We polish fused silica balls and correct small areas of them by hand, and the results vary from one operator to the next.
We ask for a self-contained six-axis robot workstation for optics polishing.

1. Volume: 20 stations a year.
2. Work: balls of 160 mm and 4.7 kg, centred 950 to 1,150 mm above the floor. One person changes or turns a ball with one hand tool. It must not slip if the tool presses with 70 N.
3. Polishing: cover a patch at least 50 mm across at each setting, with a pad no wider than 25 mm. Mean pressure 30 to 50 kPa with path errors up to 0.3 mm; rubbing speed at least 0.1 m/s.
4. Arm: carry 7 kg tools over a reach of 800 mm, return to a point within 0.05 mm, and end in an ISO 9409-1-31.5-4-M5 flange.
5. Slurry: circulate 1 litre a minute of water-based abrasive from at least 12 litres. A blocked drain or split tank must wet neither the electrics nor the floor.
6. Space: at most 1,650 mm wide and 1,350 mm deep. With anything outboard of the cabinet removed, it must roll through a door 900 mm wide and 2,000 mm high.
7. Mass: at most 320 kg.
8. Supply: 230 V single-phase, at most 2,300 W.
9. Screen: our upright 25 inch touch monitor (4.5 kg, VESA 100), facing the work, shaded, at least 500 mm from the cabinet's side. It must take a 100 N push.
10. Safety: the station stands in our fence. Provide for a gate interlock, an outside stop and a teach pendant. Any stop removes drive power and holds every axis; teaching with the gate open is limited to 250 mm/s.
11. Maker: a special-machine builder. Simple patterns and forms are acceptable; hardened production dies are not.

---

## What the ball and the tool ask for

Two load cases set the sizes. The first is a 7 kg tool at full stretch. The second is a pad driven into the ball with 70 N. With pad friction taken as 0.4, that tries to roll the ball with 70 × 0.4 × 0.08 m = 2.2 Nm.

| Choice | Alternative | Why it loses |
|---|---|---|
| Ball pressed between two side cups | One cup underneath | At a friction of 0.2, weight and tool together (116 N) resist only about 1.9 Nm in a shallow cup |
| Pad on a sprung plunger | Stiffly mounted pad | 0.3 mm more on the foam's mean squeeze of 0.39 mm raises the pressure by about 77 % |
| Arm leads the pad in circles | Spinning the pad alone | Its last axis may run on at 57.5 rpm, only 0.06 m/s at the pad's rim and none at its middle |
| J2 motor built into the shoulder | Standard 750 W servo in line | It is 128 mm long and would end 172 mm from the centre; the cover ends at 123.5 mm |
| J6 motor built into the wrist | 40 mm square servo | It needs 20 mm each side of the axis; the J5 screw heads come within 12.5 mm |

## Holding and freeing the ball

The left acetal cup bears on its upright and is the datum. One M12 screw, tightened to 1.2 Nm, pushes the right cup with 500 N. Each cone touches the ball at 22° from the cup's axis, a radius of 30 mm. Together they hold 2 × 0.2 × 500/cos 22° × 0.030 = 6.5 Nm, against the 2.2 Nm needed. Acetal creeps under load, but the grip is enough until the screw's force has fallen to about 175 N. Two pins keep each cup from turning.

To free the ball, the magnetic covers are pulled off and the screw is backed out 16 mm. The ball settles on the datum cup and two pegs, moves sideways past the cup's lip and lifts out.

## Pressure that ignores path error

The foam pad is 20 mm across. The ball falls away by 10²/(2 × 80) = 0.63 mm at its edge, so a 0.7 mm squeeze lays the whole pad on.

The spring has a rate of 1.7 N/mm and is squeezed 6 mm at rest and 9 mm when driven home. At mid-stroke it gives 7.5 × 1.7 = 12.8 N, or 41 kPa. A 0.3 mm error adds or removes 4 %. A rubber boot closes the slide; its force is estimated at under 1 N. The slide's friction and the plunger's weight are not counted; together they may add about 1.4 N before the pad passes 50 kPa.

The pad's centre runs in circles about 20 mm across, which all cross the pole and reach out to 14° from it, a radius of 19 mm. Eight of them, each turned 45° from the last, cover a patch about 58 mm across in 3.5 s. The pace is 0.12 m/s all the way; a spiral out from the pole would start almost at rest.

J6 takes out the twist that the arm adds, and turns the pad by only 90° in a pass, so that it wears evenly. At the pad's edge this costs 10 × 1.57/3.5 = 4.5 mm/s, which leaves 0.11 m/s; one turn a second would cost 0.06 m/s. No cable crosses J6, so it can turn without end.

## Arm lengths and torques

The upper arm is 435 mm long. The forearm is 470 mm with a 50 mm offset. Reach to the wrist centre is 435 + √(470² + 50²) = 908 mm, and the ball stands 692 mm in front of the J1 axis.

| Axis | Static need, Nm | Reducer rated, Nm | Motor × ratio before losses, Nm |
|---|---|---|---|
| J1 | none; acceleration only | 178 | 240 |
| J2 | 155, estimated | 178 | 230 |
| J3 | 64, estimated | 87 | 130 |
| J4 | 5.8 from the tool | 24 | 32 |
| J5 | 5.8 from the tool | 10 | 16 |
| J6 | depends on the tool's offset | 3.7 | 8 |

The 5.8 Nm is 7 × 9.81 × 0.085 m, with the tool's mass at the flange. J2 needs 67 % efficiency to reach 155 Nm. Its 3 Nm brake holds 300 Nm through the 100:1 reducer.

All six reducers are bought strain wave units with crossed roller bearings. J2, J3 and J5 have a second bearing on a hollow journal opposite the reducer. J1, J3, J4 and J5 use standard servos and 1:1 belts, which put the motors beside the joints.

## Keeping slurry away from current

A dished acrylic sump covers the steel deck round the ball. It falls 6 mm to a sink waste, about 1 in 42 along its longest line. An overflow 4 mm below the rim leads to a 22 litre tray with a leak sensor. The tray also holds the 15 litre tank, so it can take the tank's whole content.

The full tank's surface lies 148 mm above the tray's rim, and a jet from a split side can carry just as far before it has dropped to the rim. The tray reaches only 21 mm beyond the tank in front and 87 mm on the left. Two like screens of 1 mm stainless sheet, as high as the tank, therefore wrap it inside the tray and turn any jet down. Notches at their feet let the slurry through to the leak sensor.

A steel bulkhead divides this wet front bay from the switchgear, controller and computer behind. At 1 litre a minute the 4.4 mm nozzle delivers at 1.1 m/s.

## A screen away from the splash

A monitor stand loose on the floor would trail a cable and need placing after every move. A ribbed aluminium rack is therefore bolted to the cabinet, with two feet under its outer end. The screen's face stands 611 mm from the cabinet, on a 32 × 2 mm stainless post, inside a bent hood. The cable runs inside the middle rib and up the post.

## Processes for twenty a year

| Pieces | Material | Process and its demands |
|---|---|---|
| Frame | S235 tube, 50 × 50 × 3 mm | Sawn, drilled, welded in a jig |
| Deck | S235, 12 mm | Laser-cut; arm dowel holes reamed |
| Five arm links | Aluminium A356 | Sand-cast; 1.5° draft, 2.5 mm machining stock |
| Eleven arm and holder covers | PA12 | Powder-printed; no tooling |
| Cabinet sides, front panel | ABS, acrylic | Vacuum-formed; generous radii |
| Guard, sump | Acrylic | Laser-cut; bent hot, or routed |
| Wrist housing | 6061-T6 | Milled in five settings |
| Journals, shields, motor housing | 6061-T6 | Turned, then drilled |
| Rotor shafts, motor adapter | C45 steel | Turned; shaft seats ground |
| Flange, nose ring, head | Stainless 303 | Turned and milled |
| Rack ribs | 6063-T6 tube | Bent, then welded |
| Panels, bulkhead, motor plates | DC01 steel | Laser-cut; bent where needed |
| Tank screens | Stainless 304 | Laser-cut and bent |
| Lip rings, boot | NBR, EPDM | Pressed in small moulds |

Milling the shoulder from solid would start with a block of about 200 × 245 × 260 mm and 34 kg. Casting needs only a pattern and cores.

## Leads through the joints

The harness plugs in on top of the controller and rises through J1. Its ±240° of twist spreads over about 770 mm. Leads cross the other joints near their axes. J5 and J6 each have a 3 mm power lead and a 3 mm signal lead, which part at couplings small enough to pass the 15 mm bore of J4.

## Building and servicing

The frame comes first, then the floor with the controller, the bulkhead with switchgear and pump, and the fitted deck. The arm goes up from base to wrist, and each belt and motor plug goes on with its joint. Then come joint setting, the remaining covers, guard, skins and rack.

A 4 mm pin through both links sets J1 to J5. The front lifts off for the tank, whose front screen is lifted out first, and the rear door is unscrewed to reach the electrics. Belts are tightened at slotted plates; J4 uses peeled shims, which is slower.

## Check against the brief

| Need | Verdict |
|---|---|
| 20 a year | Met: no hardened dies |
| Ball height, changing | Met: centre at 1,051 mm; one hex key |
| No slip at 70 N | Met by calculation: 6.5 against 2.2 Nm with a fresh preload; what is left of it after creep has to be measured |
| Patch, pad | Met: 58 mm; 20 mm |
| Pressure, rubbing speed | Pressure to be tested: about 39 to 45 kPa with the boot, before friction in the slide and the plunger's weight. Speed met by calculation: 0.12 m/s at the pad's centre, even across the pole, and at least 0.11 m/s at its edge; the arm's accuracy at that pace has to be tested |
| 7 kg, 800 mm, flange | Reach and flange met: 908 mm. 7 kg not shown yet, even with the mass near the flange: the J2 load must be worked out from weighed parts and the reducer's efficiency had from its maker, then J2 torque tested |
| 0.05 mm return | To be tested |
| Slurry | 1 litre a minute and 15 litre tank met; blocked drain to be tested with the station levelled, as the overflow needs 3 mm of head and has 4 mm to the rim. Split tank met: screens as high as the tank turn any jet down into the tray, which holds 22 litres against the tank's 15 |
| Floor space | Met: 1,460 × 1,205 mm, with the isolator knob |
| Door | Met: 730 mm with the stop button; arm folded to about 1,730 mm |
| 320 kg | To be weighed: estimated 287 kg |
| 2,300 W | To be tested: 2,000 W controller plus 240 W at 24 V, before supply losses |
| Screen | Distance met: 611 mm. Push to be tested: about 64 MPa in the post with 100 N at the monitor's top edge, but the welded rib under it is not worked out, and must be before release |
| Safety | Sockets provided for gate interlock, outside stop and teach pendant. Circuits provided: two contactors, six brakes, limited-speed input, safety-rated axis and space limits; to be tested |

Known weak spots:
- J5 has 4.2 Nm left with 7 kg at the flange. The tool's centre of mass can lie at most 60 mm beyond it, less an allowance for the wrist's own weight. This stays open: the buyer has to be asked where the tools carry their mass, and if it is further out, J5 needs a larger reducer and motor.
- Joint ranges rest on the controller. It must also keep the arm off the console, which lies within reach. Someone teaching at the screen could be pinned there, so the controller is bought with safety-rated axis and space limits, at a higher price. They count only with encoders that its maker approves for them, and have to be set and tested at each station before anyone teaches there.
- The small pad suits local correction, not removing stock from a whole ball. Its circles all cross at the pole, which is rubbed about 2.4 times as long as a point 15 mm out; the path for an even patch has to be found by trial.
- The base's reducer seat and the upper arm's right rim must be inspected for voids on the first castings.

design.py (build123d, millimetres) builds the pieces and their assembly, and ends with product, the parts list, where each made piece names the folder of its shop programs. Its other words: bodies: what moves as one, the first standing still; joins: how the copies of a body hold; joints: a tree, each at 0 in the pose drawn; stops: copies that meet at the end of a range; couples: gears, screws, belts and cables; springs: their two ends; cables: drawn only; order: each copy with the way it comes from, and how far; show: about six seconds of the product at work; bends: pressed aside as the other moves; yearly: how many are made in a year; spec: the ratings, loads, sizes and flows of such a product; drives: what moves each axis; tools: tool points with their payload. Part 1 of 6:

FILE: design.py
"""Six-axis optics polishing workstation: cabinet, arm, ball holder, rack and console."""

import math
from bisect import bisect
from collections import defaultdict, namedtuple
from contextlib import contextmanager
from functools import cache
from itertools import accumulate

from build123d import *


def polar(radius, angle, centre=(0, 0)):
    return centre[0] + radius * math.cos(math.radians(angle)), centre[1] + radius * math.sin(math.radians(angle))


def circle_of(count, pcd, first=0, centre=(0, 0)):
    return [polar(pcd / 2, first + 360 * k / count, centre) for k in range(count)]


def grid(us, vs):
    return [(u, v) for v in vs for u in us]


def both(value):
    return -value, value


# ---------------------------------------------------------------- arm: axes and pose
DECK_TOP = 930
ARM_Y = 337
J2_HEIGHT, UPPER_LENGTH, ELBOW_OFFSET, FORE_LENGTH, FLANGE_LENGTH = 410, 435, 50, 470, 85
J2_POSE, J3_POSE, J5_POSE = 49, 87, 44
STOCK = 2.5  # machining stock on the castings
DRAFT = math.tan(math.radians(1.5))
GASKET, GASKET_FREE, LIMITER = 1, 1.5, 1.2  # foam as fitted and as cut; wall of the collars that limit its squeeze
SHIM = 1  # under the J4 bracket: laminated stock, peeled to draw the belt tight; it is cut as one leaf
LEAD_IN = 0.5
ON_AXIS = [(0, 0)]

# Base: outlines are circles (u, v, radius) in anticlockwise order; a negative radius is a hollow
BASE_TOP, BASE_FOOT_R, BASE_TOP_R, BASE_WALL = 231, 143, 119, 8
BASE_SKIN = [(BASE_FOOT_R, 0, 0), (142, 62, 20), (130, 114, 12), (112, 120, 5), (BASE_TOP_R, BASE_TOP, 0)]
BASE_FLANGE, BASE_MOUTH_R = 20, 95
BASE_BOLTS, BASE_DOWELS = grid(both(80), both(80)), grid(both(113), [0])
DOWEL_DEPTH, DOWEL_SLOT = 12, (8.02, 1)  # the left dowel places the base; the right one, in a slot, only clocks it: width, and room each way
THROAT_Y, BOX_HALF, BOX_REAR, BOX_TOP, BOX_R = 115, 82, 208, 226, 38
THROAT_WINDOW = (44, 28, 190)  # half width, sill, lintel
BOX_SCREWS = grid((18, 196), both(66))
J1_SEAT, J1_WEB, J1_WELL_R = 208, 196, 75
J1_MOTOR_Y, J1_MOTOR_Z, J1_BELT_Z = 160, 148, 170
J1_EAR_X, J1_EAR = 56, (92, 28, 4)  # the two angles under the motor plate: place; foot, width and thickness
J1_EAR_HOLES, J1_SHELF_HOLES, J1_SLIDE = (104, 126), (140, 185), 4
J1_EAR_SCREWS, J1_PLATE_SCREWS = grid(J1_EAR_HOLES, both(J1_EAR_X)), grid(both(J1_EAR_X), J1_SHELF_HOLES)
PLATE = 3  # motor plates
BATTERY_BOARD, BATTERY_AT = (64, 90, 1.6), (72, 160, 90)
BATTERY_HOLES, BATTERY_SOCKET = grid(both(27), both(40)), (-1, -40.5)
CELL_ROWS, CELL_HOLES = (-23, 1, 25), [(-23.25, 6), (23.25, -6)]  # three Keystone 2460 holders for AA cells, and the fixing holes of each

# Shoulder, about J2
SHOULDER_FOOT, SHOULDER_R, SHOULDER_FLOOR = -177, 120, -124
CHEEK_R, CHEEK_IN, CHEEK_SEAT, CHEEK_OUT, CHEEK_COVER = 82, 56, 68, 100, 122
CHEEK_WAIST = [(128, -105, -60), (0, 0, CHEEK_R), (-128, -105, -60)]
SHOULDER_SIDE = [(-116, -186, 16), (116, -186, 16), *CHEEK_WAIST]
SHOULDER_RIM = [(-52, -162, 14), (52, -162, 14), *CHEEK_WAIST]
SHOULDER_FLAT = [(-24, -160, 10), (24, -160, 10), (80, -88, -44), (0, 0, 68), (-80, -88, -44)]
SHOULDER_SCREWS = [(s * y, z) for y, z in ((63, 40), (57, -45), (60, -128)) for s in both(1)]
SHOULDER_WEB, CABLE_FLOOR = (-164, -154), -152
HATCH, HATCH_SCREWS = (106, 134, 2), grid(both(40), both(54))
ZERO_PIN = (-120, -168, 9)  # angle, height and diameter of the socket beside the J1 zero mark
COVER_PAD, COVER_PAD_AT, COVER_PAD_HOLES = (50, 24, 1.5), (0, -158), grid(both(20), both(7))
# With a cover off, a pin drops through both links of a joint when it stands at zero, and the encoder is set. A rubber plug then shuts the hole
MASTER_PIN, MASTER_DEPTH = 4, 5
MASTER_AT = {1: [(-88, -44)], 2: [(46, 0)], 3: [(46, 0)], 4: [(-36, 36)], 5: [(0, 32)]}

# Upper arm, from J2
HUB_R, HUB_HALF, RING_WIDTH = 80, 49, 5
HUB_WEB, HUB_ROOM = (-19, -2), 72.5
BEAM = [(10, -30, 74, 42, 6), (70, -36, 83, 46, 6), (130, -36, 86, 47, 6), (172, -35, 87, 50, 6), (200, -35, 87, 62, 6), (228, -35, 86, 80, 6), (256, -31, 83, 87, 6), (285, -24, 76, 86, 6)]
FORK_IN, FORK_SEAT, FORK_OUT, FORK_COVER = 60, 72, 92, 112
FORK_RIM = [(8, 295, 45), (42, 295, 46), (0, UPPER_LENGTH, 69)]
FORK_FLAT = [(6, 296, 32), (43, 295, 31), (0, UPPER_LENGTH, 55)]
FORK_CROTCH = [(-58, 188), (5, 336), (120, 336)]
FORK_SCREWS = [*(polar(62, a, (0, UPPER_LENGTH)) for a in (10, 90, 175)), (-44, 356), (71, 368), (-12, 263)]
FORK_SCALLOP = 24  # round the lowest screw
J3_MOTOR_AT = polar(145, -73.5, (0, UPPER_LENGTH))
J3_PLATE_SCREWS, J3_WINDOW = [(-12, 296), (-4, 343), (58, 350)], (68, 68, 14)  # the window leaves the motor room to slide
J3_BELT_X = 98

# Elbow, from J3; rows are (along, underside, top, half width, fullness)
ELBOW = [(-74, 4, 70, 47, 4.5), (-52, -24, 91, 53, 4.5), (-25, -46, 113, 55, 5), (5, -54, 126, 56, 5), (45, -46, 129, 56, 5), (110, -31, 127, 56, 5), (200, -25, 117, 56, 5), (260, -16, 110, 56, 5), (312, -9, 106, 56, 5)]
ELBOW_HALF, ELBOW_BARREL_R, ELBOW_END, ELBOW_WALL = 57, 60, 298, 5
LID_Y, LID_END = 96, 200
LID_SCREWS = grid((4, 98, 188), both(43))
LID_LUG, LID_LUG_DEPTH = 10, 14  # the lugs that take these screws are slim enough to freeze with the wall
LID_FLUTES, FLUTE_X, LID_WELL = [(4, 76), (98, 86)], 57.5, 8  # the rear screws' wells run out down the flanks: place and foot
ELBOW_SCOOP = (224, 50, 14, 110)  # place, length, width and floor of the recess on top
J4_SEAT, J4_WEB = 272, 262
J4_MOTOR_Y, J4_MOTOR_Z, J4_BELT_Z = ELBOW_OFFSET - 40.5, 220, 239
J4_EAR_SCREWS = grid([170], both(31))
J4_BRACKET_HALF, J4_PLATE, J4_LEG, J4_FILLET = 22, 7, 12, 11  # the motor's bracket
J4_HAUNCH = (J4_MOTOR_Y + 24, J4_MOTOR_Z - 28)  # where it leaves the plate, and where it meets the leg
J4_EAR_REACH, J4_EAR_THICK, J4_EAR_Z = 38, 5, (162, 178)
J4_PORT_AT, J4_PORT_FACE = [(30, J4_BELT_Z)], 54  # the belt is guided on and tried through it

# Forearm, on the J4 axis
FORE_ROOT, FORE_CROTCH, FORE_R = 300, 378, 46
FORE_IN, FORE_SEAT, FORE_OUT, FORE_COVER = 34.5, 40, 46, 58
FORE_RIM = [(-45, FORE_ROOT + 12, 12), (45, FORE_ROOT + 12, 12), (0, FORE_LENGTH, FORE_R)]
FORE_FLAT = [(-40, FORE_ROOT + 10, 7), (40, FORE_ROOT + 10, 7), (0, FORE_LENGTH, 38)]
FORE_SCREWS = [*grid(both(50), [312]), *grid(both(46.5), [385]), polar(41, 45, (0, FORE_LENGTH)), polar(41, 135, (0, FORE_LENGTH))]
FORE_WEB = (303, 310)
J5_MOTOR_AT = polar(126, -101.5, (0, FORE_LENGTH))
J5_PLATE_SCREWS = [(-32, 394), (10, 390)]
J5_BELT_X = 50
CROTCH_PLATE, CROTCH_SCREWS = (60, 88, 2), grid([0], both(37))
HAND_PANEL = (347, 58, 24, 50)  # place, width, length and floor of the hand connector panel
HAND_SCREWS = grid([HAND_PANEL[0]], both(24))

# Wrist, from J5
WRIST_HALF, WRIST_R, WRIST_REAR, WRIST_FRONT = 33, 38, -30, 47
NOSE_D, NOSE_END, HEAD_D, HEAD_END = 66, 81, 64, 93
WRIST_SCREWS, WRIST_SCREW_SEAT = grid([15], both(17)), 36
LAP, LAP_SQUEEZE = (20, 3), 0.7  # self-adhesive polishing pad, and how far it is pressed in to lie on the ball all over
# The lap rides on a sprung plunger, which presses it on with 10 to 15 N whatever the error of the path
FLOAT, PLUNGER, PLUNGER_PIN = 3, (19.9, 16.5, 9, 5), (3, 8, 12.7)  # stroke; diameter, length, bore, floor; diameter, length, reach from the axis
LAP_SPRING = (0.8, 7, 24, 9)  # wire, outside, free length, working turns
# A boot shuts the slurry out of the greased slide. Its beads are stretched into a groove on the head's spigot and one on the plunger
SPIGOT, BOOT_GROOVE = (46, 3), (1, 1.5)  # diameter and length; depth and width
BOOT_WALL, BOOT_BEAD, BOOT_STRETCH = 0.8, 2.5, 0.4
# The air behind the boot breathes into the arm: along a flat of the plunger, through the flange behind the lip seal, and past the J6 reducer
BREATHER, BREATHER_REACH, BREATHER_ANGLE = 2, 29, 145  # narrowest hole; where the way passes the reducer
TOOL_PILOT, TOOL_BORE, TOOL_PCD, TOOL_PIN = 40, 20, 31.5, 5  # ISO 9409-1-31.5-4-M5
TOOL_SCREWS, TOOL_PIN_AT = circle_of(4, TOOL_PCD, 45), [polar(TOOL_PCD / 2, 0)]
NOSE_SCREWS = circle_of(3, 60, 90)
J6_CAP_SCREWS = grid(both(19), both(16))
J6_LEAD_AT, CAP_END = [polar(12.2, 270)], -66

# Each is measured from the seat of its flange, with the output toward +z
Reducer = namedtuple("Reducer", "case output face out_d out_screws out_m screws m grip pilot shaft bore shaft_end")
REDUCERS = {
    1: Reducer([(112, -22, 0), (142, 0, 14), (118, 14, 26)], 4, 38, 108, circle_of(8, 88, 22.5), 6, circle_of(12, 130, 15), 5, 14, 112, 45, 36, -50),
    2: Reducer([(113, -4, 0), (138, 0, 12), (113, 12, 33)], 10, 39, 84, circle_of(8, 55, 22.5), 8, circle_of(12, 125, 15), 6, 12, 113, 28, 14, -10),
    3: Reducer([(67, -17, -10), (107, -10, 0), (86, 0, 20)], 6, 30, 64, circle_of(8, 42, 22.5), 6, circle_of(8, 97, 22.5), 5, -10, 86, 14, 0, -33),
    4: Reducer([(64, -16, 0), (80, 0, 12), (64, 12, 20)], 8, 31, 56, circle_of(6, 42, 0), 4, circle_of(8, 72, 22.5), 3, 12, 64, 25, 19, -40),
    5: Reducer([(70, -4, 0), (56, 0, 5.5)], 1, 18, 44, circle_of(6, 23, 0), 4, circle_of(8, 63.5, 22.5), 3, -4, 56, 6, 0, -14),
    6: Reducer([(38, -3, 0), (55, 0, 19)], 12, 25, 34, circle_of(6, 13, 0), 3, circle_of(6, 48.5, 0), 3, 19, 38, 14, 6, -2),
}
# Servo motors with brake and encoder; the socket is given by its side and its level
Servo = namedtuple("Servo", "side length pilot screws m shaft reach socket")
SERVOS = {
    750: Servo(80, 128, 70, circle_of(4, 90, 45), 6, 19, 35, (270, -88)),
    400: Servo(60, 120, 50, circle_of(4, 70, 45), 4, 14, 32, (270, -82)),
    100: Servo(40, 103, 30, circle_of(2, 45, 45), 3, 8, 25, (90, -70)),
    50: Servo(40, 90, 30, circle_of(2, 45, 45), 3, 8, 14, (0, -28)),
}
PLUG, PLUG_NOSE, PLUG_DEPTH = (18, 14, 10), [(-7, -5, 1), (7, -5, 1), (7, 2, 1), (4, 5, 1), (-7, 5, 1)], 5  # keyed by one cut corner
RATIOS, MOTOR_WATTS = {1: 100, 2: 100, 3: 100, 4: 100, 5: 100, 6: 50}, {1: 750, 3: 400, 4: 100, 5: 50}
# The harness ends in a modular connector of size 24B, on top of the controller
HARNESS_PLUG, HARNESS_INSERT, ARM_SOCKET, SOCKET_SCREWS = (120, 43, 56), (104, 27, 15), (140, 43, 4, 28), grid(both(65), both(16))
# J5 and J6 have a power lead and a signal lead each, with a coupling in the elbow; any one passes the roll tube beside the other three leads
WRIST_LEAD, FOREARM_PLUG, FOREARM_PLUG_PITCH = 3, (10, 84, 122), 11  # diameter of a lead; diameter, start and end of a coupling
WRIST_LEADS = [(5, "power"), (6, "power"), (5, "signal"), (6, "signal")]
# Timing belts at 1:1: pitch, teeth, belt width, centre distance
BELTS = {1: (5, 40, 15, J1_MOTOR_Y), 3: (5, 24, 9, 145), 4: (3, 36, 9, 40.5), 5: (3, 24, 6, 126)}
# Bearings: bore, outside, width
BEARINGS = {6812: (60, 78, 10), 6806: (30, 42, 7), 6902: (15, 28, 7), 688: (8, 16, 5)}
SEAT_GRIP, BOND_GAP = 0.02, 0.03  # interference of a large bearing's seat, play of a bonded seat
ROTOR_GRIP = 0.004  # the fast bearings of the J2 and J6 rotors have C3 clearance, on a k5 shaft in a K6 seat
JOURNAL_PILOT, JOURNAL_FLANGE, JOURNAL_SCREWS = 80, 5, circle_of(6, 92, 30)
WRIST_JOURNAL_PILOT, WRIST_JOURNAL_FLANGE, WRIST_JOURNAL_SCREWS = 56, (71, 3), circle_of(4, 63.5, 45)
# A lip ring on each side of J5 runs, greased, on a track sunk in the wrist, with its lip toward the slurry
WRIST_TRACK, WRIST_SEAL = (57, 1), (44.6, 1, 0.5)  # diameter and depth; bore, thickness of its back, and how far its lip is bent
J2_SEAT, J2_HOUSING = 32, (44, 86, 114, 134)  # seat of the reducer's flange; front, rear, pilot and flange of the motor's housing
J2_TIE_SCREWS, J2_TIE_SEAT = circle_of(8, 100, 22.5), 77
J2_HOUSING_SCREWS, J2_SHIELD_SCREWS, J2_LEAD_AT = circle_of(8, 124, 0), circle_of(4, 98, 0), [polar(38, 225)]
# Frameless motors (stator, air gap, length), brakes and encoders (diameter, length, screws, thread), shaft
Kit = namedtuple("Kit", "stator gap length brake encoder seat shaft")
KITS = {
    2: Kit(85, 52, 34, (66, 17, circle_of(3, 56, 90), 4), (42, 6, circle_of(2, 34, 0), 2.5), 22, 12),
    6: Kit(38, 22, 20, (34, 16, circle_of(3, 28, 90), 2.5), (22, 6, circle_of(2, 17, 0), 2), 10, 6),
}
# Each rotor's rear bearing is clamped in its shield: bore, thickness, screws and thread of the retainer
RETAINERS = {2: (25, 1.5, circle_of(3, 37, 30), 3), 6: (13.5, 1, circle_of(2, 23, 0), 2)}
TIE = (20, 3, 26, 10)  # self-adhesive cable tie: base, its thickness, width and middle height of the loop
TUBE_COLLAR, COLLAR_ROOM = (5, 2), 2.2  # how much wider than its seat, and how thick; depth of its recess
TUBE_GUIDE = (22, 0.15)  # length and play in the bore of the reducer's output
TUBES = {1: (34, 30, 92, 12, 0.15), 4: (17, 15, 73, 9, BOND_GAP)}  # cable tubes: outside, bore, length, length and play of the seat

# ---------------------------------------------------------------- cabinet
TUBE, TUBE_WALL, TUBE_R = 50, 3, 5
POST_X, POST_Y = 270, (-455, 485)
CASTER_HEIGHT, CASTER_PLATE, CASTER_SCREWS = 90, (100, 8), grid(both(36), both(36))
DECK_THICK, DECK_HALF, DECK_Y, DECK_R = 12, 303, (-479, 525), 4
DECK_SEAL, DECK_GAP = 8, 5.5  # sponge strip between the deck's edge and the sides and rear, free and as fitted
SHROUD = (32, 2.5, 36, 10)  # boots on the mains terminals: free bore, wall, length on the block, room behind it
MAINS_LEAD, SHROUD_LEADS = 8, {"Isolator": both(7), "Mains inlet": [0]}
FRAME_TOP = DECK_TOP - DECK_THICK
TOP_RAIL, SIDE_RAIL, LOW_RAIL = FRAME_TOP - TUBE / 2, 815, 190
CROSS_Y, LOW_CROSS_Y = (POST_Y[0], -150, 190, POST_Y[1]), (POST_Y[0], -170, 60, POST_Y[1])
DECK_BOLT_X, END_BOLT_X = 160, 120
RACK_BOLT_Y, LOW_BOSS_Y, HIGH_BOSS_Y = (100, 350), -380, -200
SKIN_HALF, SKIN_WALL, SHEET, SKIN_R = 350, 3.6, 1.5, 14
SKIN_SEAM = 308  # the formed sides meet the sheet front and rear at a seam
SKIN_TOP, SKIN_FOOT, SKIN_SILL, CHIN_LIP = 928, 70, 115, -496
BOSS_D, BOSS_LENGTH = 30, SKIN_HALF - SKIN_WALL - POST_X - TUBE / 2
SKIN_REAR = POST_Y[1] + TUBE / 2 + BOSS_LENGTH + SHEET
BROW, CREASE, CHIN = (-545, SKIN_TOP), (-614, 405), (-546, SKIN_FOOT)
SIDE_FLAT = [(-445, 168, 14), (528, 168, 14), (528, 875, 14), (-457, 875, 14), (-518, 405, 14)]
SIDE_NOTCH = [(-395, 20, 0), (433, 20, 0), (428, SKIN_SILL, 7), (-315, SKIN_SILL, 7)]
RECESS_Y, RECESS_Z, RECESS_DEPTH, RECESS_SLOPE, RECESS_FADE = (-250, 410), (346, 713), (18, 3.5), 24, 250
VENT, VENT_PITCH, VENT_FIRST = (29, 8), (36, 17.5), (-404, 855)
VENTS = [(VENT_FIRST[0] + k * VENT_PITCH[0], VENT_FIRST[1] - row * VENT_PITCH[1]) for row in range(5) for k in range(5 - row)]
STOP_AT, CONSOLE_LEAD_Z = (-130, SIDE_RAIL), 860
WINDOW_HALF, WINDOW_MARGIN, WINDOW_R, PANEL_DEPTH, PANEL_BEVEL, PANEL_WALL = 289, (24, 30), 26, 12, 17, 3.8
STRIP, STRIP_THICK, STRIP_TAIL, STRIP_MID = (15, 484), 2, 14, 244  # width and height over the crease; how far it runs on under it; middle of its lamps
FORM_R = 8  # least outer radius of the vacuum formings
LIGHT_BOARD, LIGHT_HOLES = (34, 464, 1.6), grid(both(12.5), (-225, -75, 75, 225))
LED_PITCH, LED_STRING, LED_STRINGS, LED_WINDOW, LIGHT_SOCKET = 14.5, 6, 5, 8, (-1, -226)
LEDS = grid([0], [(k - 14) * LED_PITCH for k in range(LED_STRING * LED_STRINGS)])
DOOR, DOOR_Z = (520, 520), 500
DOOR_SCREWS = grid((DOOR_Z - 248, DOOR_Z, DOOR_Z + 248), both(248))
FAN_AT, FAN_HOLES = grid([640], both(120)), grid(both(52.5), both(52.5))  # 120 mm fans
ISOLATOR_AT, INLET_AT, FENCE_AT, PENDANT_AT = (815, 170), (815, -170), (815, 60), (815, 0)
REAR_EARTH_AT, DOOR_EARTH_AT, DECK_EARTH_AT = (780, -100), (450, -190), (-120, 100)
# Panel units: knob, its height, depth behind the panel, neck, and the panel that holds them. The rail behind the stop button takes a fist's blow
PANEL_UNITS = {"Stop button": (40, 30, 51, 22, SKIN_WALL), "Isolator": (48, 28, 45, 22, SHEET), "Mains inlet": (32, 16, 45, 20, SHEET), "Fence socket": (20, 14, 25, 16, SHEET), "Pendant socket": (20, 14, 25, 16, SHEET)}
HANGER, KEYHOLE = (10, 2.6, 15, 14), (11, 17, 12)  # neck, its length, head, length; slot, eye, lift
MAGNET = (25, 10, 8)  # diameter, height, thread
FLOOR, FLOOR_THICK = LOW_RAIL + TUBE / 2, 2
BAY_GAP = 2  # floor pan, rear sill and baffles close the bay to within this of skins and frame
BAY_HALF = round(SKIN_HALF - SKIN_WALL - BAY_GAP)
# The divider is a bulkhead between the wet bay and the electrics; a baffle at each side carries it on to the skin
RAIL_FACE, DIVIDER_GAP = POST_X - TUBE / 2, 5
DIVIDER_Y, DIVIDER_HALF, DIVIDER_TOP, DIVIDER_FLANGE, DIVIDER_CORNER = -20, RAIL_FACE - DIVIDER_GAP, FRAME_TOP - BAY_GAP, 45, 8
DIVIDER_SCREWS, DIVIDER_LEADS = grid((-190, 0, 190), [DIVIDER_Y + 25]), grid([740], both(195))
BAFFLE_X, BAFFLE_SCREW_X, BAFFLE_SCREW_Z = (215, 331), 225, (380, 570, 760)
# Four cleats tie it to the rails; their slots take up the error of bends, welding and coats
CLEAT, CLEAT_SLIDE, CLEAT_BOLT_Y, CLEAT_Z = (40, 46), 3, DIVIDER_Y - 27, (SIDE_RAIL, TOP_RAIL)  # leg on the rail and height; travel each way
TRAY, TRAY_Y, TRAY_FLOOR = (600, 400, 120), -224, 12  # a Euro container, which holds more than the tank
PUMP_AT, LEAK_AT, LEAK_SENSOR = (450, 160), (-191, -80), (30, 12)
RAIL_Z, RAIL_SCREWS, EARTH_AT = 620, (-190, 190), (520, -170)
# Bought units: centre, size; the first two are screwed to the floor
UNITS = {"Controller": ((-70, 270), (300, 320, 130)), "Computer": ((165, 270), (90, 260, 220)), "Slurry tank": ((-60, -290), (300, 220, 260)), "Slurry pump": ((0, 0), (160, 100, 100))}
FLOOR_UNITS = list(UNITS)[:2]
# Switchgear on the rail: place, width, height, depth
GEAR = {"Terminal block": ([-160], 36, 60, 45), "Breaker": ([-120], 36, 85, 70), "Mains filter": ([-75], 46, 100, 80), "Contactor": ([-25, 22], 45, 80, 90), "Safety relay": ([69], 45, 100, 110), "Power supply": ([127], 62, 125, 115), "Fuse block": ([181], 36, 80, 70)}
HANDLE_D, HANDLE_X, HANDLE_Y, HANDLE_HEIGHT, HANDLE_R = 20, (122, 236), 436, 80, 32
GUARD_HALF, GUARD_Y, GUARD_HEIGHT, GUARD_THICK, GUARD_R, GUARD_LEAN, GUARD_WING = 290, -478, 146, 5, 6, 5, (-145, -284)
KERB, KERB_Y, KERB_SCREW_Y = (12, 12), (-456, -180), (-430, -320, -210)  # width and height of its rim; inside of the front, outside of the rear
KERB_GAP = 0.25  # to each wing of the guard, filled by the cement
SUMP_Z, SUMP_PAD = (3, 9), (122, 58)  # its floor at the drain and at the rim; width and corner radius of the flat round the drain
SETTER_AT, SETTER, SETTER_POSTS = (-103, -205), (10, 18, 9), grid(both(7), [0])  # diameter and height of its posts, thickness of its foot
HARNESS_WINDOW = (84, 52)

# ---------------------------------------------------------------- ball holder
BALL_R, BALL_Y, BALL_HEIGHT, JAW_IN = 80, -355, 121, 56
JAW = [(0, -67, 67, 172, 3.5), (80, -66, 66, 163, 3.5), (138, -63, 63, 150, 3.5), (162, -57, 57, 130, 3.2), (178, -46, 46, 98, 3), (186, -32, 32, 68, 3)]
LID_FOOT, LID_LEAN, LID, LID_HOLES = 163, 8, (78, 48, 148, 3), grid([0], (16, 141))
UPRIGHT, UPRIGHT_BOLTS = (110, 134, 30, 140), grid([122], both(17))
JAW_PEGS, JAW_PEG, JAW_MAGNET = grid([0], (40, 80)), (14, 5), (10, 3)  # a cover pulls off by hand
# The left cup bears on its upright and is the datum; the right one slides. Two pins in each run in the upright and keep it from turning
CUP, CUP_STROKE, DATUM_NECK = (94, 70), 16, 60  # back and diameter; how far it draws back to let the ball out
CUP_PINS, CUP_PIN, CUP_PIN_END = grid(both(20), [0]), (8, 40), 83
REST_D, RESTS = 12, grid(both(18), [58])  # the freed ball sinks 2 on to these pegs and the datum cup
# At 1 litre a minute the slurry leaves the nozzle at 1.1 m/s, arches over, lands level 33 degrees from the ball's pole, and runs on as a film under the head.
# At the pump's full flow, or with the ball out, it still falls inside the guard. The tip stands 100 from the ball's axis, out of its way up
NOZZLE_AT, NOZZLE = (112, -206), (8, 1.8, 95, 55, 24, 93)  # tube, wall, rise, bend angle, bend radius, reach
JAW_FOOT = 8  # the covers hang clear of the sump's floor
# The drain is a 3 1/2 inch sink waste under the ball. If it chokes, the overflow takes the pump's whole flow at 3 of head, to the tray and its leak sensor
Waste = namedtuple("Waste", "at top flange thick body")  # top: of its flange, over the deck
WASTES = {"Drain": Waste((0, BALL_Y), SUMP_Z[0], 114, 1, 88), "Overflow": Waste((-50, -235), 8, 44, 3, 32)}
WASTE_WALL, WASTE_NUT, WASTE_CUP, WASTE_TAIL = 3, 8, 24, (25, 50, 80)  # wall; height of the back nut; depth of the cup; outside, start and end of the hose tail
WASTE_HOSE = 32

# ---------------------------------------------------------------- rack and console
RACK_Y, RACK_X, RACK_Z, RACK_LEG = 225, (SKIN_HALF + 6, 1110), (45, 872), 312
RIB, RIB_COUNT, RIB_BEND = (50, 20, 2, 3), 9, 60  # each rib of a shell is a bent tube
RIM_THICK, RIM_WIDTH, RIM_R, END_BAR = 3, (32, 22), 55, 22
ROD_D, ROD_Y, ROD_Z, GUIDE_D = 20, 115, (287, 637), 14
GUIDE_SEAT, ROD_SCREW = 6, 15  # from the edge of an end bar
FOOT_X, FOOT_Y, FOOT_BAR = 1005, 140, (30, 16)
MAST_X, MAST_D, MAST_WALL, MAST_Z, SADDLE = 1072, 32, 2, (780, 1520), (48, 50, 24)
HOOD_BACK, HOOD_HALF, HOOD_THICK, HOOD_Z = 990, 175, 2, (1137, 1756)
HOOD_WING = [(951, HOOD_Z[0], 6), (1010, HOOD_Z[0], 0), (1010, HOOD_Z[1], 0), (799, HOOD_Z[1], 6), (671, 1679, 50), (836, 1438, 400), (877, 1325, 60), (877, 1180, 6)]
MONITOR, MONITOR_Z, VESA = (27, 330, 630), 1435, 100  # VESA 100
ARM_THICK, CLIP_Z, COLLAR_R, MONITOR_LEAD_Z = 15, 1104, 24, 1560
GROMMETS = {"J2 grommet": (8, 6.2, 9), "J6 grommet": (3.5, 2.2, 8), "Divider grommet": (20, 15, 6), "Belt plug": (36, 0, 3), "Mastering plug": (MASTER_PIN, 0, 8),
            "Rack grommet": (12, 6.4, 6), "Post cap": (MAST_D - 2 * MAST_WALL, 6.4, 10)}  # hole, bore, length


# ================================================================ sketching and modelling helpers
PLANES = {"X": Plane.YZ, "Y": Plane.ZX, "Z": Plane.XY}  # sketch coordinates: X (y, z), Y (z, x), Z (x, y)
PITCH = {2: 0.4, 2.5: 0.45, 3: 0.5, 4: 0.7, 5: 0.8, 6: 1, 8: 1.25, 10: 1.5, 12: 1.75, 16: 2}
CLEAR = {2: 2.4, 2.5: 2.9, 3: 3.4, 4: 4.5, 5: 5.5, 6: 6.6, 8: 9, 10: 11}
ADD, CUT, COMMON = Mode.ADD, Mode.SUBTRACT, Mode.INTERSECT


def corners(points):
    """A polygon (u, v, radius) with rounded corners, as the circles that its outline runs round."""
    if sum(a[0] * b[1] - b[0] * a[1] for a, b in zip(points, [*points[1:], points[0]])) < 0:
        points = points[::-1]
    circles = []
    for a, b, c in zip([points[-1], *points], points, [*points[1:], points[0]]):
        back, on = (Vector(*a[:2]) - Vector(*b[:2])).normalized(), (Vector(*c[:2]) - Vector(*b[:2])).normalized()
        centre = Vector(*b[:2]) + (back + on) * (b[2] / abs(on.cross(back).Z))
        circles.append((centre.X, centre.Y, math.copysign(b[2], on.cross(back).Z)))
    return circles


def rect(u0, u1, v0, v1, r=0):
    return corners([(u0, v0, r), (u1, v0, r), (u1, v1, r), (u0, v1, r)])


def centred(width, height, r=0, at=(0, 0)):
    return rect(at[0] - width / 2, at[0] + width / 2, at[1] - height / 2, at[1] + height / 2, r)


def grown(circles, by):
    return [(u, v, r + by) for u, v, r in circles]


def moved(points, by):
    return [(p[0] + by[0], p[1] + by[1], *p[2:]) for p in points]


def tangents(circles):
    """The outward normal of the straight that leaves each circle."""
    return [math.atan2(b[1] - a[1], b[0] - a[0]) - math.acos((a[2] - b[2]) / math.dist(a[:2], b[:2])) for a, b in zip(circles, [*circles[1:], circles[0]])]


def outline(circles, axis="Z", level=0):
    """The face inside the straights and arcs that run round the circles, square to an axis."""
    if len(circles) == 1:
        return PLANES[axis].offset(level) * Face(Wire([Edge.make_circle(circles[0][2], Plane((*circles[0][:2], 0)))]))
    normals, edges = tangents(circles), []
    on = lambda c, a: Vector(c[0] + c[2] * math.cos(a), c[1] + c[2] * math.sin(a))
    for k, c in enumerate(circles):
        come, go = normals[k - 1], normals[k]
        sweep = (go - come) % math.tau if c[2] > 0 else -((come - go) % math.tau)
        if c[2]:
            edges.append(Edge.make_three_point_arc(on(c, come), on(c, come + sweep / 2), on(c, go)))
        edges.append(Edge.make_line(on(c, go), on(circles[(k + 1) % len(circles)], go)))
    return PLANES[axis].offset(level) * Face(Wire(edges))


def pad(circles, axis, start, end, mode=ADD):
    """Extrudes an outline between two levels."""
    return extrude(outline(circles, axis, start), end - start, dir=PLANES[axis].z_dir, mode=mode)


def rounds(points, d, axis, start, end, mode=ADD):
    """Extrudes a circle at each point."""
    return extrude([outline([(*p, d / 2)], axis, start) for p in points], end - start, dir=PLANES[axis].z_dir, mode=mode)


def holes(points, d, axis, start, end):
    return rounds(points, d, axis, start, end, CUT)


def blend(levels, axis, mode=ADD, ruled=True):
    """Lofts through outlines, each given as (level, circles)."""
    return loft([outline(circles, axis, level) for level, circles in levels], ruled=ruled, mode=mode)


def drafted(circles, half, mode=ADD):
    """A block along X that has the outline at both ends and swells to the parting by the draft."""
    return blend([(-half, circles), (0, grown(circles, half * DRAFT)), (half, circles)], "X", mode)


def turned(profile, axis="Z", mode=ADD):
    """Revolves a profile (radius, level[, corner radius]) about an axis."""
    plane = PLANES[axis]
    section = Plane((0, 0, 0), plane.x_dir, -plane.y_dir) * outline(corners([(*p, 0)[:3] for p in profile]))
    return revolve(section, Axis((0, 0, 0), plane.z_dir), mode=mode)


def stepped(outside, inside=(), edge=LEAD_IN):
    """The profile of a turned piece from its steps (diameter, from, to), with every outer corner chamfered."""
    points = [(d / 2, z) for d, a, b in outside for z in (a, b)]
    points += [(d / 2, z) for d, a, b in (inside or [(0, outside[0][1], outside[-1][2])])[::-1] for z in (b, a)]
    profile = []
    for a, b, c in zip([points[-1], *points], points, [*points[1:], points[0]]):
        back, on = Vector(*a) - Vector(*b), Vector(*c) - Vector(*b)
        if b[0] and on.cross(back).Z > 0 and min(back.length, on.length) > 2.2 * edge:
            profile += [tuple(Vector(*b) + way.normalized() * edge)[:2] for way in (back, on)]
        else:
            profile.append(b)
    return profile


def strip(path, thick, radius):
    """The section of a bent sheet: its one face runs through the points, and the metal lies to the left."""
    ways = [(Vector(*b) - Vector(*a)).normalized() for a, b in zip(path, path[1:])]
    near, far = [], []
    for p, a, b in zip(path, [ways[0], *ways], [*ways, ways[-1]]):
        turn, q = a.cross(b).Z, Vector(*p) + Vector(-a.Y - b.Y, a.X + b.X) * (thick / (1 + a.dot(b)))
        radii = (0, 0) if abs(turn) < 1e-9 else (radius + thick, radius) if turn > 0 else (radius, radius + thick)
        near.append((*p, radii[0]))
        far.append((q.X, q.Y, radii[1]))
    return corners(near + far[::-1])


Bent = namedtuple("Bent", "axis path thick radius")


def sheet(bent, start, end):
    return pad(strip(bent.path, bent.thick, bent.radius), bent.axis, start, end)


# ---------------------------------------------------------------- sculpted bodies
def section_at(along, y0, y1, half, n, slope):
    """A superellipse across the link; both halves lean in from the parting by the draft."""
    y, width, edges = (y0 + y1) / 2, (y1 - y0) / 2, []
    for high in both(half):
        lean, turns = slope * half, [k * math.pi / 400 for k in range(401)]
        rise = [abs(math.sin(t)) ** (2 / n) if 0 < k < 400 else 0 for k, t in enumerate(turns)]
        fine = [Vector(high * r, y + (width - lean * r) * math.copysign(abs(math.cos(t)) ** (2 / n), math.cos(t)), along) for t, r in zip(turns, rise)]
        run = [0, *accumulate((b - a).length for a, b in zip(fine, fine[1:]))]
        spots = [(bisect(run, s := run[-1] * k / 12) - 1, s) for k in range(1, 12)]
        points = [fine[0], *(fine[i] + (fine[i + 1] - fine[i]) * ((s - run[i]) / (run[i + 1] - run[i])) for i, s in spots), fine[-1]]
        ways = [Vector(way * high, -lean, 0).normalized() * (run[-1] / 12) for way in (1, -1)]
        edges.append(Edge.make_spline(points, ways, parameters=list(range(13)), scale=False))
    return Wire(edges)


def even(rows, count=20):
    """Rows at even steps, on curves that pass through the given ones and never overshoot them."""
    steps = [math.hypot(b[0] - a[0], max(abs(v - u) for u, v in zip(a[1:4], b[1:4]))) for a, b in zip(rows, rows[1:])]
    rates = [[(v - u) / h for u, v in zip(a, b)] for a, b, h in zip(rows, rows[1:], steps)]
    slopes = [rates[0], *([2 * p * q / (p + q) if p * q > 0 else 0 for p, q in zip(a, b)] for a, b in zip(rates, rates[1:])), rates[-1]]
    out = []
    for i in range(count):
        s, k = i * sum(steps) / (count - 1), 0
        while k < len(steps) - 1 and s > steps[k]:
            s, k = s - steps[k], k + 1
        t, h = s / steps[k], steps[k]
        out.append([(1 + 2 * t) * (1 - t) ** 2 * a + t * (1 - t) ** 2 * h * p + t * t * (3 - 2 * t) * b + t * t * (t - 1) * h * q for a, b, p, q in zip(rows[k], rows[k + 1], slopes[k], slopes[k + 1])])
    return out


def sculpted(rows, wall=0, slope=DRAFT):
    """A smooth solid along Z through rows (along, y0, y1, half width, fullness); with wall, the room inside it."""
    rows, inner = even(rows), []
    for k, row in enumerate(rows):
        a, b = rows[max(k - 1, 0)], rows[min(k + 1, len(rows) - 1)]
        thick = [wall * min(math.hypot(1, (b[i] - a[i]) / (b[0] - a[0])), 2.5) for i in (1, 2, 3)]
        inner.append((row[0], row[1] + thick[0], row[2] - thick[1], row[3] - thick[2], row[4]))
    return Solid.make_loft([section_at(*row, slope) for row in inner])


# ---------------------------------------------------------------- machined features
# kind: face, step, pocket (outlines); seat, bore, drill, flat, ream, tap, thru (diameters). The tool comes from top and ends at floor.
# cored: the diameter that is open before the cut.
Cut = namedtuple("Cut", "name kind axis top floor at d cored", defaults=(0, 0))


def machine(cuts):
    """Takes the machined features out of the piece that is being built."""
    tools = []
    for cut in cuts:
        out = math.copysign(1, cut.top - cut.floor)
        if cut.kind in ("face", "step", "pocket"):
            tools.append(pad(cut.at, cut.axis, cut.floor, cut.top, Mode.PRIVATE))
            continue
        r = cut.d / 2
        profile = [(0, cut.top), (r, cut.top), (r, cut.floor), (0, cut.floor)]
        if cut.kind == "bore":
            profile[1:2] = [(r + LEAD_IN, cut.top), (r, cut.top - out * LEAD_IN)]
        if cut.kind == "tap":
            core, end = r - PITCH[cut.d] / 2, cut.floor - out * 2 * PITCH[cut.d]
            profile[3:] = [(core, cut.floor), (core, end), (0, end)]
        tool, plane = turned(profile, cut.axis, Mode.PRIVATE), PLANES[cut.axis]
        tools += [tool.moved(Pos(plane.x_dir * u + plane.y_dir * v)) for u, v in cut.at]
    if tools:
        add(tools, mode=CUT)


def each_side(make):
    return [cut for side in (1, -1) for cut in make(side)]


# ================================================================ arm castings
# Each is a skin less its cores, then machined. All are parted on x = 0.
PRINT = 25  # how far a core reaches into the sand


@cache
def base_skin():
    with BuildPart() as skin:
        turned([(0, -PRINT - 6), (BASE_FOOT_R, -PRINT), *BASE_SKIN[1:-1], (BASE_TOP_R + 1.6, BASE_TOP + PRINT), (0, BASE_TOP + PRINT + 5)])
        blend([(y, corners([(-PRINT + 2, -BOX_HALF, 0), (-PRINT - 1, 0, 0), (-PRINT + 2, BOX_HALF, 0), (BOX_TOP, BOX_HALF, BOX_R), (BOX_TOP + 2, 0, 0), (BOX_TOP, -BOX_HALF, BOX_R)])) for y in (40, THROAT_Y + 2 * PRINT)], "Y")
        pad(corners([(0, THROAT_Y + 36, 0), (99, THROAT_Y + 33, 0), (99, 200, 0), (-99, 200, 0), (-99, THROAT_Y + 33, 0)]), "Z", -50, 300, CUT)
    return skin.part


@cache
def base_core():
    half, sill, lintel = THROAT_WINDOW
    with BuildPart() as core:
        turned([(0, -50), (BASE_MOUTH_R, -50), (BASE_MOUTH_R, BASE_FLANGE, 4), (135, BASE_FLANGE, 5), (134, 61, 12), (123, 106, 6), (104, 112, 12), (110, BASE_TOP - BASE_WALL, 6),
                (J1_WELL_R + BASE_WALL, BASE_TOP - BASE_WALL, 5), (J1_WELL_R + BASE_WALL, J1_WEB, 8), (53, J1_WEB), (53, J1_SEAT + STOCK), (J1_WELL_R, J1_SEAT + STOCK, 1.5), (J1_WELL_R, 300), (0, 300)])
        pad(rect(-150, 150, THROAT_Y - 13, 200), "Z", -60, 310, CUT)
        pad(rect(sill, lintel, -half, half, 10), "Y", 80, 190)
        pad(rect(-160, 160, THROAT_Y + STOCK, 200), "Z", -50, 300)
        pad(rect(-160, 160, -160, 200), "Z", -50, -STOCK)
        pad(rect(-160, 160, -160, 200), "Z", BASE_TOP + STOCK, 300)
    return core.part


BASE_CUTS = [
    Cut("foot", "face", "Z", -STOCK - 1, 0, [(0, 0, BASE_FOOT_R + 8)]),
    Cut("hold-down threads", "thru", "Z", 0, BASE_FLANGE + 0.5, BASE_BOLTS, 10),
    Cut("dowel hole", "ream", "Z", 0, DOWEL_DEPTH, BASE_DOWELS[:1], 8),
    Cut("dowel slot", "pocket", "Z", 0, DOWEL_DEPTH, moved([(x, 0, DOWEL_SLOT[0] / 2) for x in both(DOWEL_SLOT[1])], BASE_DOWELS[1])),
    Cut("seal face", "face", "Z", BASE_TOP + STOCK + 1, BASE_TOP, [(0, 0, BASE_TOP_R + 6)]),
    Cut("J1 mastering hole", "ream", "Z", BASE_TOP, BASE_TOP - MASTER_DEPTH, MASTER_AT[1], MASTER_PIN),
    Cut("reducer seat", "seat", "Z", J1_SEAT + STOCK + 1, J1_SEAT, ON_AXIS, 145, 106),
    Cut("reducer pilot", "bore", "Z", J1_SEAT, J1_WEB - 1, ON_AXIS, REDUCERS[1].pilot, 106),
    Cut("reducer threads", "thru", "Z", J1_SEAT, J1_WEB - 0.5, REDUCERS[1].screws, 5),
    Cut("throat face", "face", "Y", THROAT_Y + STOCK + 1, THROAT_Y, rect(-5, BASE_TOP + 5, -95, 95)),
    Cut("motor bracket threads", "tap", "Y", THROAT_Y, THROAT_Y - 11, J1_EAR_SCREWS, 6),
    Cut("cover threads", "tap", "Y", THROAT_Y, THROAT_Y - 10, BOX_SCREWS, 4),
]


@cache
def make_base():
    with BuildPart() as base:
        add(base_skin())
        add(base_core(), mode=CUT)
        machine(BASE_CUTS)
    return base.part


@cache
def shoulder_skin():
    with BuildPart() as skin:
        drafted(SHOULDER_SIDE, CHEEK_OUT + STOCK + 12)
        turned([(0, -215), (SHOULDER_R, -210), (SHOULDER_R, -150, 200), (142, -50), (142, 100), (0, 100)], mode=COMMON)
        blend([(-12, centred(12, 22, 4, (-119, -174))), (0, centred(13, 23, 4.5, (-119, -174))), (12, centred(12, 22, 4, (-119, -174)))], "X")  # J1 zero mark
    return skin.part


@cache
def shoulder_core():
    pocket = [(-50, CABLE_FLOOR + 8, 8), (50, CABLE_FLOOR + 8, 8), *grown(CHEEK_WAIST, -6)]
    with BuildPart() as core:
        for side in both(1):
            pad(pocket, "X", side * (CHEEK_IN + 8), side * (CHEEK_OUT + 5))
            rounds(ON_AXIS, 134 if side > 0 else 104, "X", side * CHEEK_IN, side * (CHEEK_SEAT + STOCK), CUT)
            rounds(SHOULDER_SCREWS, 13, "X", side * CHEEK_IN, side * (CHEEK_OUT + 6), CUT)
            pad(rect(-150, 150, -230, 110), "X", side * (CHEEK_OUT + STOCK), side * 150)
        rounds(ON_AXIS, J2_HOUSING[2] - 2 * STOCK, "X", 0, CHEEK_OUT)
        rounds(ON_AXIS, JOURNAL_PILOT - 2 * STOCK, "X", 0, -CHEEK_OUT)
        pad(rect(SHOULDER_FLOOR, 150, -CHEEK_IN, CHEEK_IN, 2), "Y", -150, 150)
        pad(rect(-46, 46, CABLE_FLOOR, SHOULDER_FLOOR - 7, 6), "X", -CHEEK_OUT, CHEEK_OUT)  # cable way under the floor
        rounds(ON_AXIS, 102, "Z", CABLE_FLOOR, SHOULDER_FLOOR + 1)
        rounds(ON_AXIS, TUBES[1][0] - 2 * STOCK, "Z", SHOULDER_FOOT, SHOULDER_FLOOR)
        turned([(0, -190), (82, -190), (81, SHOULDER_WEB[0] - 4.5, 4), (0, SHOULDER_WEB[0] - 4.5)])
        pad(rect(-150, 150, -150, 150), "Z", -230, SHOULDER_FOOT - STOCK)
    return core.part

SHOULDER_CUTS = [
    Cut("foot", "face", "Z", SHOULDER_FOOT - STOCK - 1, SHOULDER_FOOT, [(0, 0, SHOULDER_R + 10)]),
    Cut("J1 output face", "seat", "Z", SHOULDER_WEB[0] - 5.5, SHOULDER_WEB[0] - 2.5, ON_AXIS, 120, 29),
    Cut("J1 output pilot", "bore", "Z", SHOULDER_WEB[0] - 2.5, SHOULDER_WEB[0], ON_AXIS, REDUCERS[1].out_d, 29),
    Cut("cable tube collar", "seat", "Z", SHOULDER_WEB[0], SHOULDER_WEB[0] + COLLAR_ROOM, ON_AXIS, TUBES[1][0] + TUBE_COLLAR[0] + 0.5, 29),
    Cut("cable tube seat", "bore", "Z", SHOULDER_WEB[0] + COLLAR_ROOM, SHOULDER_WEB[1] + 3, ON_AXIS, TUBES[1][0], 29),
    Cut("J1 output holes", "drill", "Z", SHOULDER_WEB[0], SHOULDER_WEB[1] + 3, REDUCERS[1].out_screws, 6.6),
    *each_side(lambda s: [
        Cut("cover face", "face", "X", s * (CHEEK_OUT + STOCK + 1), s * CHEEK_OUT, [(-80, -180, 8), (80, -180, 8), (0, 0, CHEEK_R + 6)]),
        Cut("cover threads", "tap", "X", s * CHEEK_OUT, s * (CHEEK_OUT - 10), SHOULDER_SCREWS, 4)]),
    Cut("motor housing seat", "seat", "X", CHEEK_OUT, CHEEK_SEAT, ON_AXIS, J2_HOUSING[3] + 1, J2_HOUSING[2] - 2 * STOCK),
    Cut("motor housing pilot", "bore", "X", CHEEK_SEAT, CHEEK_IN - 1, ON_AXIS, J2_HOUSING[2], J2_HOUSING[2] - 2 * STOCK),
    Cut("motor housing threads", "thru", "X", CHEEK_SEAT, CHEEK_IN - 0.5, J2_HOUSING_SCREWS, 5),
    Cut("journal seat", "seat", "X", -CHEEK_SEAT - STOCK - 1, -CHEEK_SEAT, ON_AXIS, 107, JOURNAL_PILOT - 2 * STOCK),
    Cut("journal pilot", "bore", "X", -CHEEK_SEAT, -CHEEK_IN + 1, ON_AXIS, JOURNAL_PILOT, JOURNAL_PILOT - 2 * STOCK),
    Cut("journal threads", "thru", "X", -CHEEK_SEAT, -CHEEK_IN + 0.5, JOURNAL_SCREWS, 5),
    Cut("J1 mastering hole", "ream", "Z", SHOULDER_FOOT, CABLE_FLOOR + 1, MASTER_AT[1], MASTER_PIN),
    Cut("J2 mastering hole", "ream", "X", -CHEEK_SEAT, -CHEEK_IN + 0.5, MASTER_AT[2], MASTER_PIN),
    Cut("J1 screw seats", "flat", "Z", SHOULDER_FLOOR + 1, SHOULDER_WEB[1], REDUCERS[1].out_screws, 18),
    Cut("hatch threads", "tap", "Z", SHOULDER_FLOOR, SHOULDER_FLOOR - 9, HATCH_SCREWS, 4),
]
ZERO_PIN_CUT, ZERO_PIN_TURN = Cut("zero pin hole", "drill", "X", SHOULDER_R + 1, SHOULDER_R - 8, [(0, ZERO_PIN[1])], ZERO_PIN[2]), Rot(0, 0, ZERO_PIN[0])


@cache
def make_shoulder():
    with BuildPart() as shoulder:
        add(shoulder_skin())
        add(shoulder_core(), mode=CUT)
        machine(SHOULDER_CUTS)
        add(ZERO_PIN_TURN * rounds(ZERO_PIN_CUT.at, ZERO_PIN_CUT.d, "X", ZERO_PIN_CUT.floor, ZERO_PIN_CUT.top, Mode.PRIVATE), mode=CUT)
    return shoulder.part


def fork_gap(wall=0):
    a, b, c = FORK_CROTCH
    return grown(corners([(*a, 4), (-130, a[1], 4), (-130, 560, 4), (c[0], 560, 4), (*c, 4), (*b, 20)]), wall)


@cache
def upper_arm_skin():
    reach = HUB_HALF + STOCK + 15
    with BuildPart() as skin:
        drafted([(0, 0, HUB_R - 1.5)], reach)
        add(sculpted(BEAM))
        drafted(grown(FORK_RIM, -0.4), FORK_OUT + STOCK + 15)
    return skin.part


J3_AT = [(0, UPPER_LENGTH)]


@cache
def upper_arm_core():
    with BuildPart() as core:
        add(sculpted(BEAM, 6))
        rounds(ON_AXIS, 2 * HUB_R - 4, "X", -60, 60, CUT)
        pad(grown(FORK_RIM, -2), "X", -120, 120, CUT)
        pad(rect(-16, 66, 225, 290, 12), "X", -42, 42)
        pad(grown(FORK_RIM, -5), "X", -FORK_IN, FORK_IN)
        pad(fork_gap(6), "X", -FORK_IN - 1, FORK_IN + 1, CUT)
        pad(fork_gap(), "X", -FORK_IN, FORK_IN)
        for side in both(1):
            pad(grown(FORK_RIM, -5), "X", side * (FORK_IN + 8), side * (FORK_OUT + 5))
            rounds(J3_AT, 106, "X", side * (FORK_IN + 1), side * (FORK_SEAT + STOCK), CUT)
            rounds(FORK_SCREWS, 12, "X", side * (FORK_IN + 1), side * (FORK_OUT + 6), CUT)
            pad(rect(-90, 110, 225, 530), "X", side * (FORK_OUT + STOCK), side * 130)
            rounds(ON_AXIS, 2 * HUB_R + 6, "X", side * (HUB_HALF + STOCK), side * 90)
        rounds(J3_PLATE_SCREWS, 16, "X", FORK_IN + 1, FORK_SEAT + STOCK, CUT)
        pad(centred(*J3_WINDOW, J3_MOTOR_AT), "X", *both(FORK_IN + 9))
        rounds(J3_AT, REDUCERS[3].pilot - 2 * STOCK, "X", 0, FORK_OUT)
        rounds(J3_AT, JOURNAL_PILOT - 2 * STOCK, "X", 0, -FORK_OUT)
        turned([(0, HUB_WEB[1]), (HUB_ROOM - 1, HUB_WEB[1], 6), (HUB_ROOM, 60), (0, 60)], "X")
        turned([(0, HUB_WEB[0]), (70, HUB_WEB[0], 5), (70, -42, 5), (47, -42, 3), (46, -35, 2), (33.5, -35), (33.5, -60), (0, -60)], "X")
        pad(rect(14, 50, 232, 290, 8), "X", -40, -FORK_IN - 10)  # cable window to the left cheek
        pad(rect(-14, 50, 50, 100, 8), "X", -36, HUB_WEB[0] - 2)  # cable window from the hub to the beam
    return core.part


UPPER_ARM_CUTS = [
    *each_side(lambda s: [
        Cut("cover face", "face", "X", s * (FORK_OUT + STOCK + 1), s * FORK_OUT, grown(FORK_RIM, 5)),
        Cut("hub face", "seat", "X", s * (HUB_HALF + STOCK + 1), s * HUB_HALF, ON_AXIS, 2 * HUB_R + 4, 2 * HUB_ROOM - 2 if s > 0 else 66),
        Cut("J3 seat", "seat", "X", s * (FORK_SEAT + STOCK + 1), s * FORK_SEAT, J3_AT, 109, 74),
        Cut("cover threads", "tap", "X", s * FORK_OUT, s * (FORK_OUT - 10), FORK_SCREWS, 4)]),
    Cut("J3 reducer pilot", "bore", "X", FORK_SEAT, FORK_IN - 1, J3_AT, REDUCERS[3].pilot, REDUCERS[3].pilot - 2 * STOCK),
    Cut("J3 reducer threads", "thru", "X", FORK_SEAT, FORK_IN - 0.5, moved(REDUCERS[3].screws, J3_AT[0]), 5),
    Cut("motor plate pads", "seat", "X", FORK_SEAT + STOCK + 1, FORK_SEAT, J3_PLATE_SCREWS, 20),
    Cut("lower motor plate thread", "tap", "X", FORK_SEAT, FORK_SEAT - 10, J3_PLATE_SCREWS[:1], 5),
    Cut("upper motor plate threads", "thru", "X", FORK_SEAT, FORK_IN - 0.5, J3_PLATE_SCREWS[1:], 5),
    Cut("J2 output face", "seat", "X", HUB_WEB[1] + 1, HUB_WEB[1] - 2, ON_AXIS, 116),
    Cut("J2 output pilot", "bore", "X", HUB_WEB[1] - 2, J2_SEAT - REDUCERS[2].face, ON_AXIS, REDUCERS[2].out_d),
    Cut("J2 output holes", "drill", "X", J2_SEAT - REDUCERS[2].face, HUB_WEB[0] - 1, REDUCERS[2].out_screws, 9),
    Cut("journal pilot", "bore", "X", -FORK_SEAT, -FORK_IN + 1, J3_AT, JOURNAL_PILOT, JOURNAL_PILOT - 2 * STOCK),
    Cut("journal threads", "thru", "X", -FORK_SEAT, -FORK_IN + 0.5, moved(JOURNAL_SCREWS, J3_AT[0]), 5),
    Cut("bearing shoulder", "seat", "X", -HUB_HALF, -34, ON_AXIS, 73, 67),
    Cut("bearing seat", "bore", "X", -HUB_HALF, -HUB_HALF + BEARINGS[6812][2], ON_AXIS, BEARINGS[6812][1] - SEAT_GRIP, 73),
    Cut("J2 mastering hole", "ream", "X", -HUB_HALF, MASTER_DEPTH - HUB_HALF, MASTER_AT[2], MASTER_PIN),
    Cut("J3 mastering hole", "ream", "X", -FORK_SEAT, -FORK_IN + 0.5, moved(MASTER_AT[3], J3_AT[0]), MASTER_PIN),
    Cut("J2 screw seats", "flat", "X", HUB_WEB[0] - 1, HUB_WEB[0] + 4, REDUCERS[2].out_screws, 15),
]


@cache
def make_upper_arm():
    with BuildPart() as arm:
        add(upper_arm_skin())
        add(upper_arm_core(), mode=CUT)
        machine(UPPER_ARM_CUTS)
    return arm.part


@cache
def elbow_shape(wall=0):
    """The elbow with its lid, closed at the rear by a low ridge."""
    rear = ELBOW[0][0] + 2 + wall
    with BuildPart() as shape:
        add(sculpted(ELBOW, wall))
        pad(corners([(rear, 0, 0), (rear + 3, 70, 0), (-99, 70, 0), (-99, -70, 0), (rear + 3, -70, 0)]), "Y", -80, 140, CUT)
    return shape.part


@cache
def elbow_skin():
    with BuildPart() as skin:
        add(elbow_shape())
        drafted([(0, 0, ELBOW_BARREL_R - 1.5)], ELBOW_HALF + STOCK + 14)
    return skin.part


J4_AT = [(0, ELBOW_OFFSET)]


@cache
def elbow_core():
    with BuildPart() as core:
        add(elbow_shape(ELBOW_WALL))
        rounds(ON_AXIS, 2 * ELBOW_BARREL_R - 14, "X", -39, 31)
        rounds(ON_AXIS, 108, "X", 31, 60, CUT)
        rounds(ON_AXIS, 96, "X", -39, -60, CUT)
        pad(centred(200, 300), "Z", J4_WEB, 330, CUT)
        for z, x in LID_SCREWS:
            pad([(z, x, LID_LUG / 2), (z, math.copysign(ELBOW_HALF, x), LID_LUG / 2)], "Y", LID_Y - LID_LUG_DEPTH, 140, CUT)
        for side in both(1):
            pad(rect(160, 192, side * 25, side * 60, 5), "Y", LID_Y - 12, 140, CUT)
            rounds(ON_AXIS, 2 * ELBOW_BARREL_R + 4, "X", side * (ELBOW_HALF + STOCK), side * 90)
        pad(rect(LID_END + 8, J4_WEB + 5, -34, 34, 6), "Y", ELBOW_SCOOP[3] - 6, 140, CUT)
        pad(rect(-99, LID_END - STOCK, -70, 70), "Y", LID_Y + STOCK, 150)
        turned([(0, 47), (46, 47, 2), (47, 70), (0, 70)], "X")
        rounds(ON_AXIS, 67, "X", -30, -70)
        rounds(J4_AT, REDUCERS[4].pilot - 2 * STOCK, "Z", J4_WEB - 5, ELBOW_END)
        rounds(J4_AT, 88, "Z", J4_SEAT + STOCK, ELBOW_END + 5)
        pad(centred(200, 300), "Z", ELBOW_END + STOCK, 330)
    return core.part


J3_FACE = FORK_SEAT - REDUCERS[3].face
J3_BEARING = -FORK_SEAT + CHEEK_SEAT - HUB_HALF
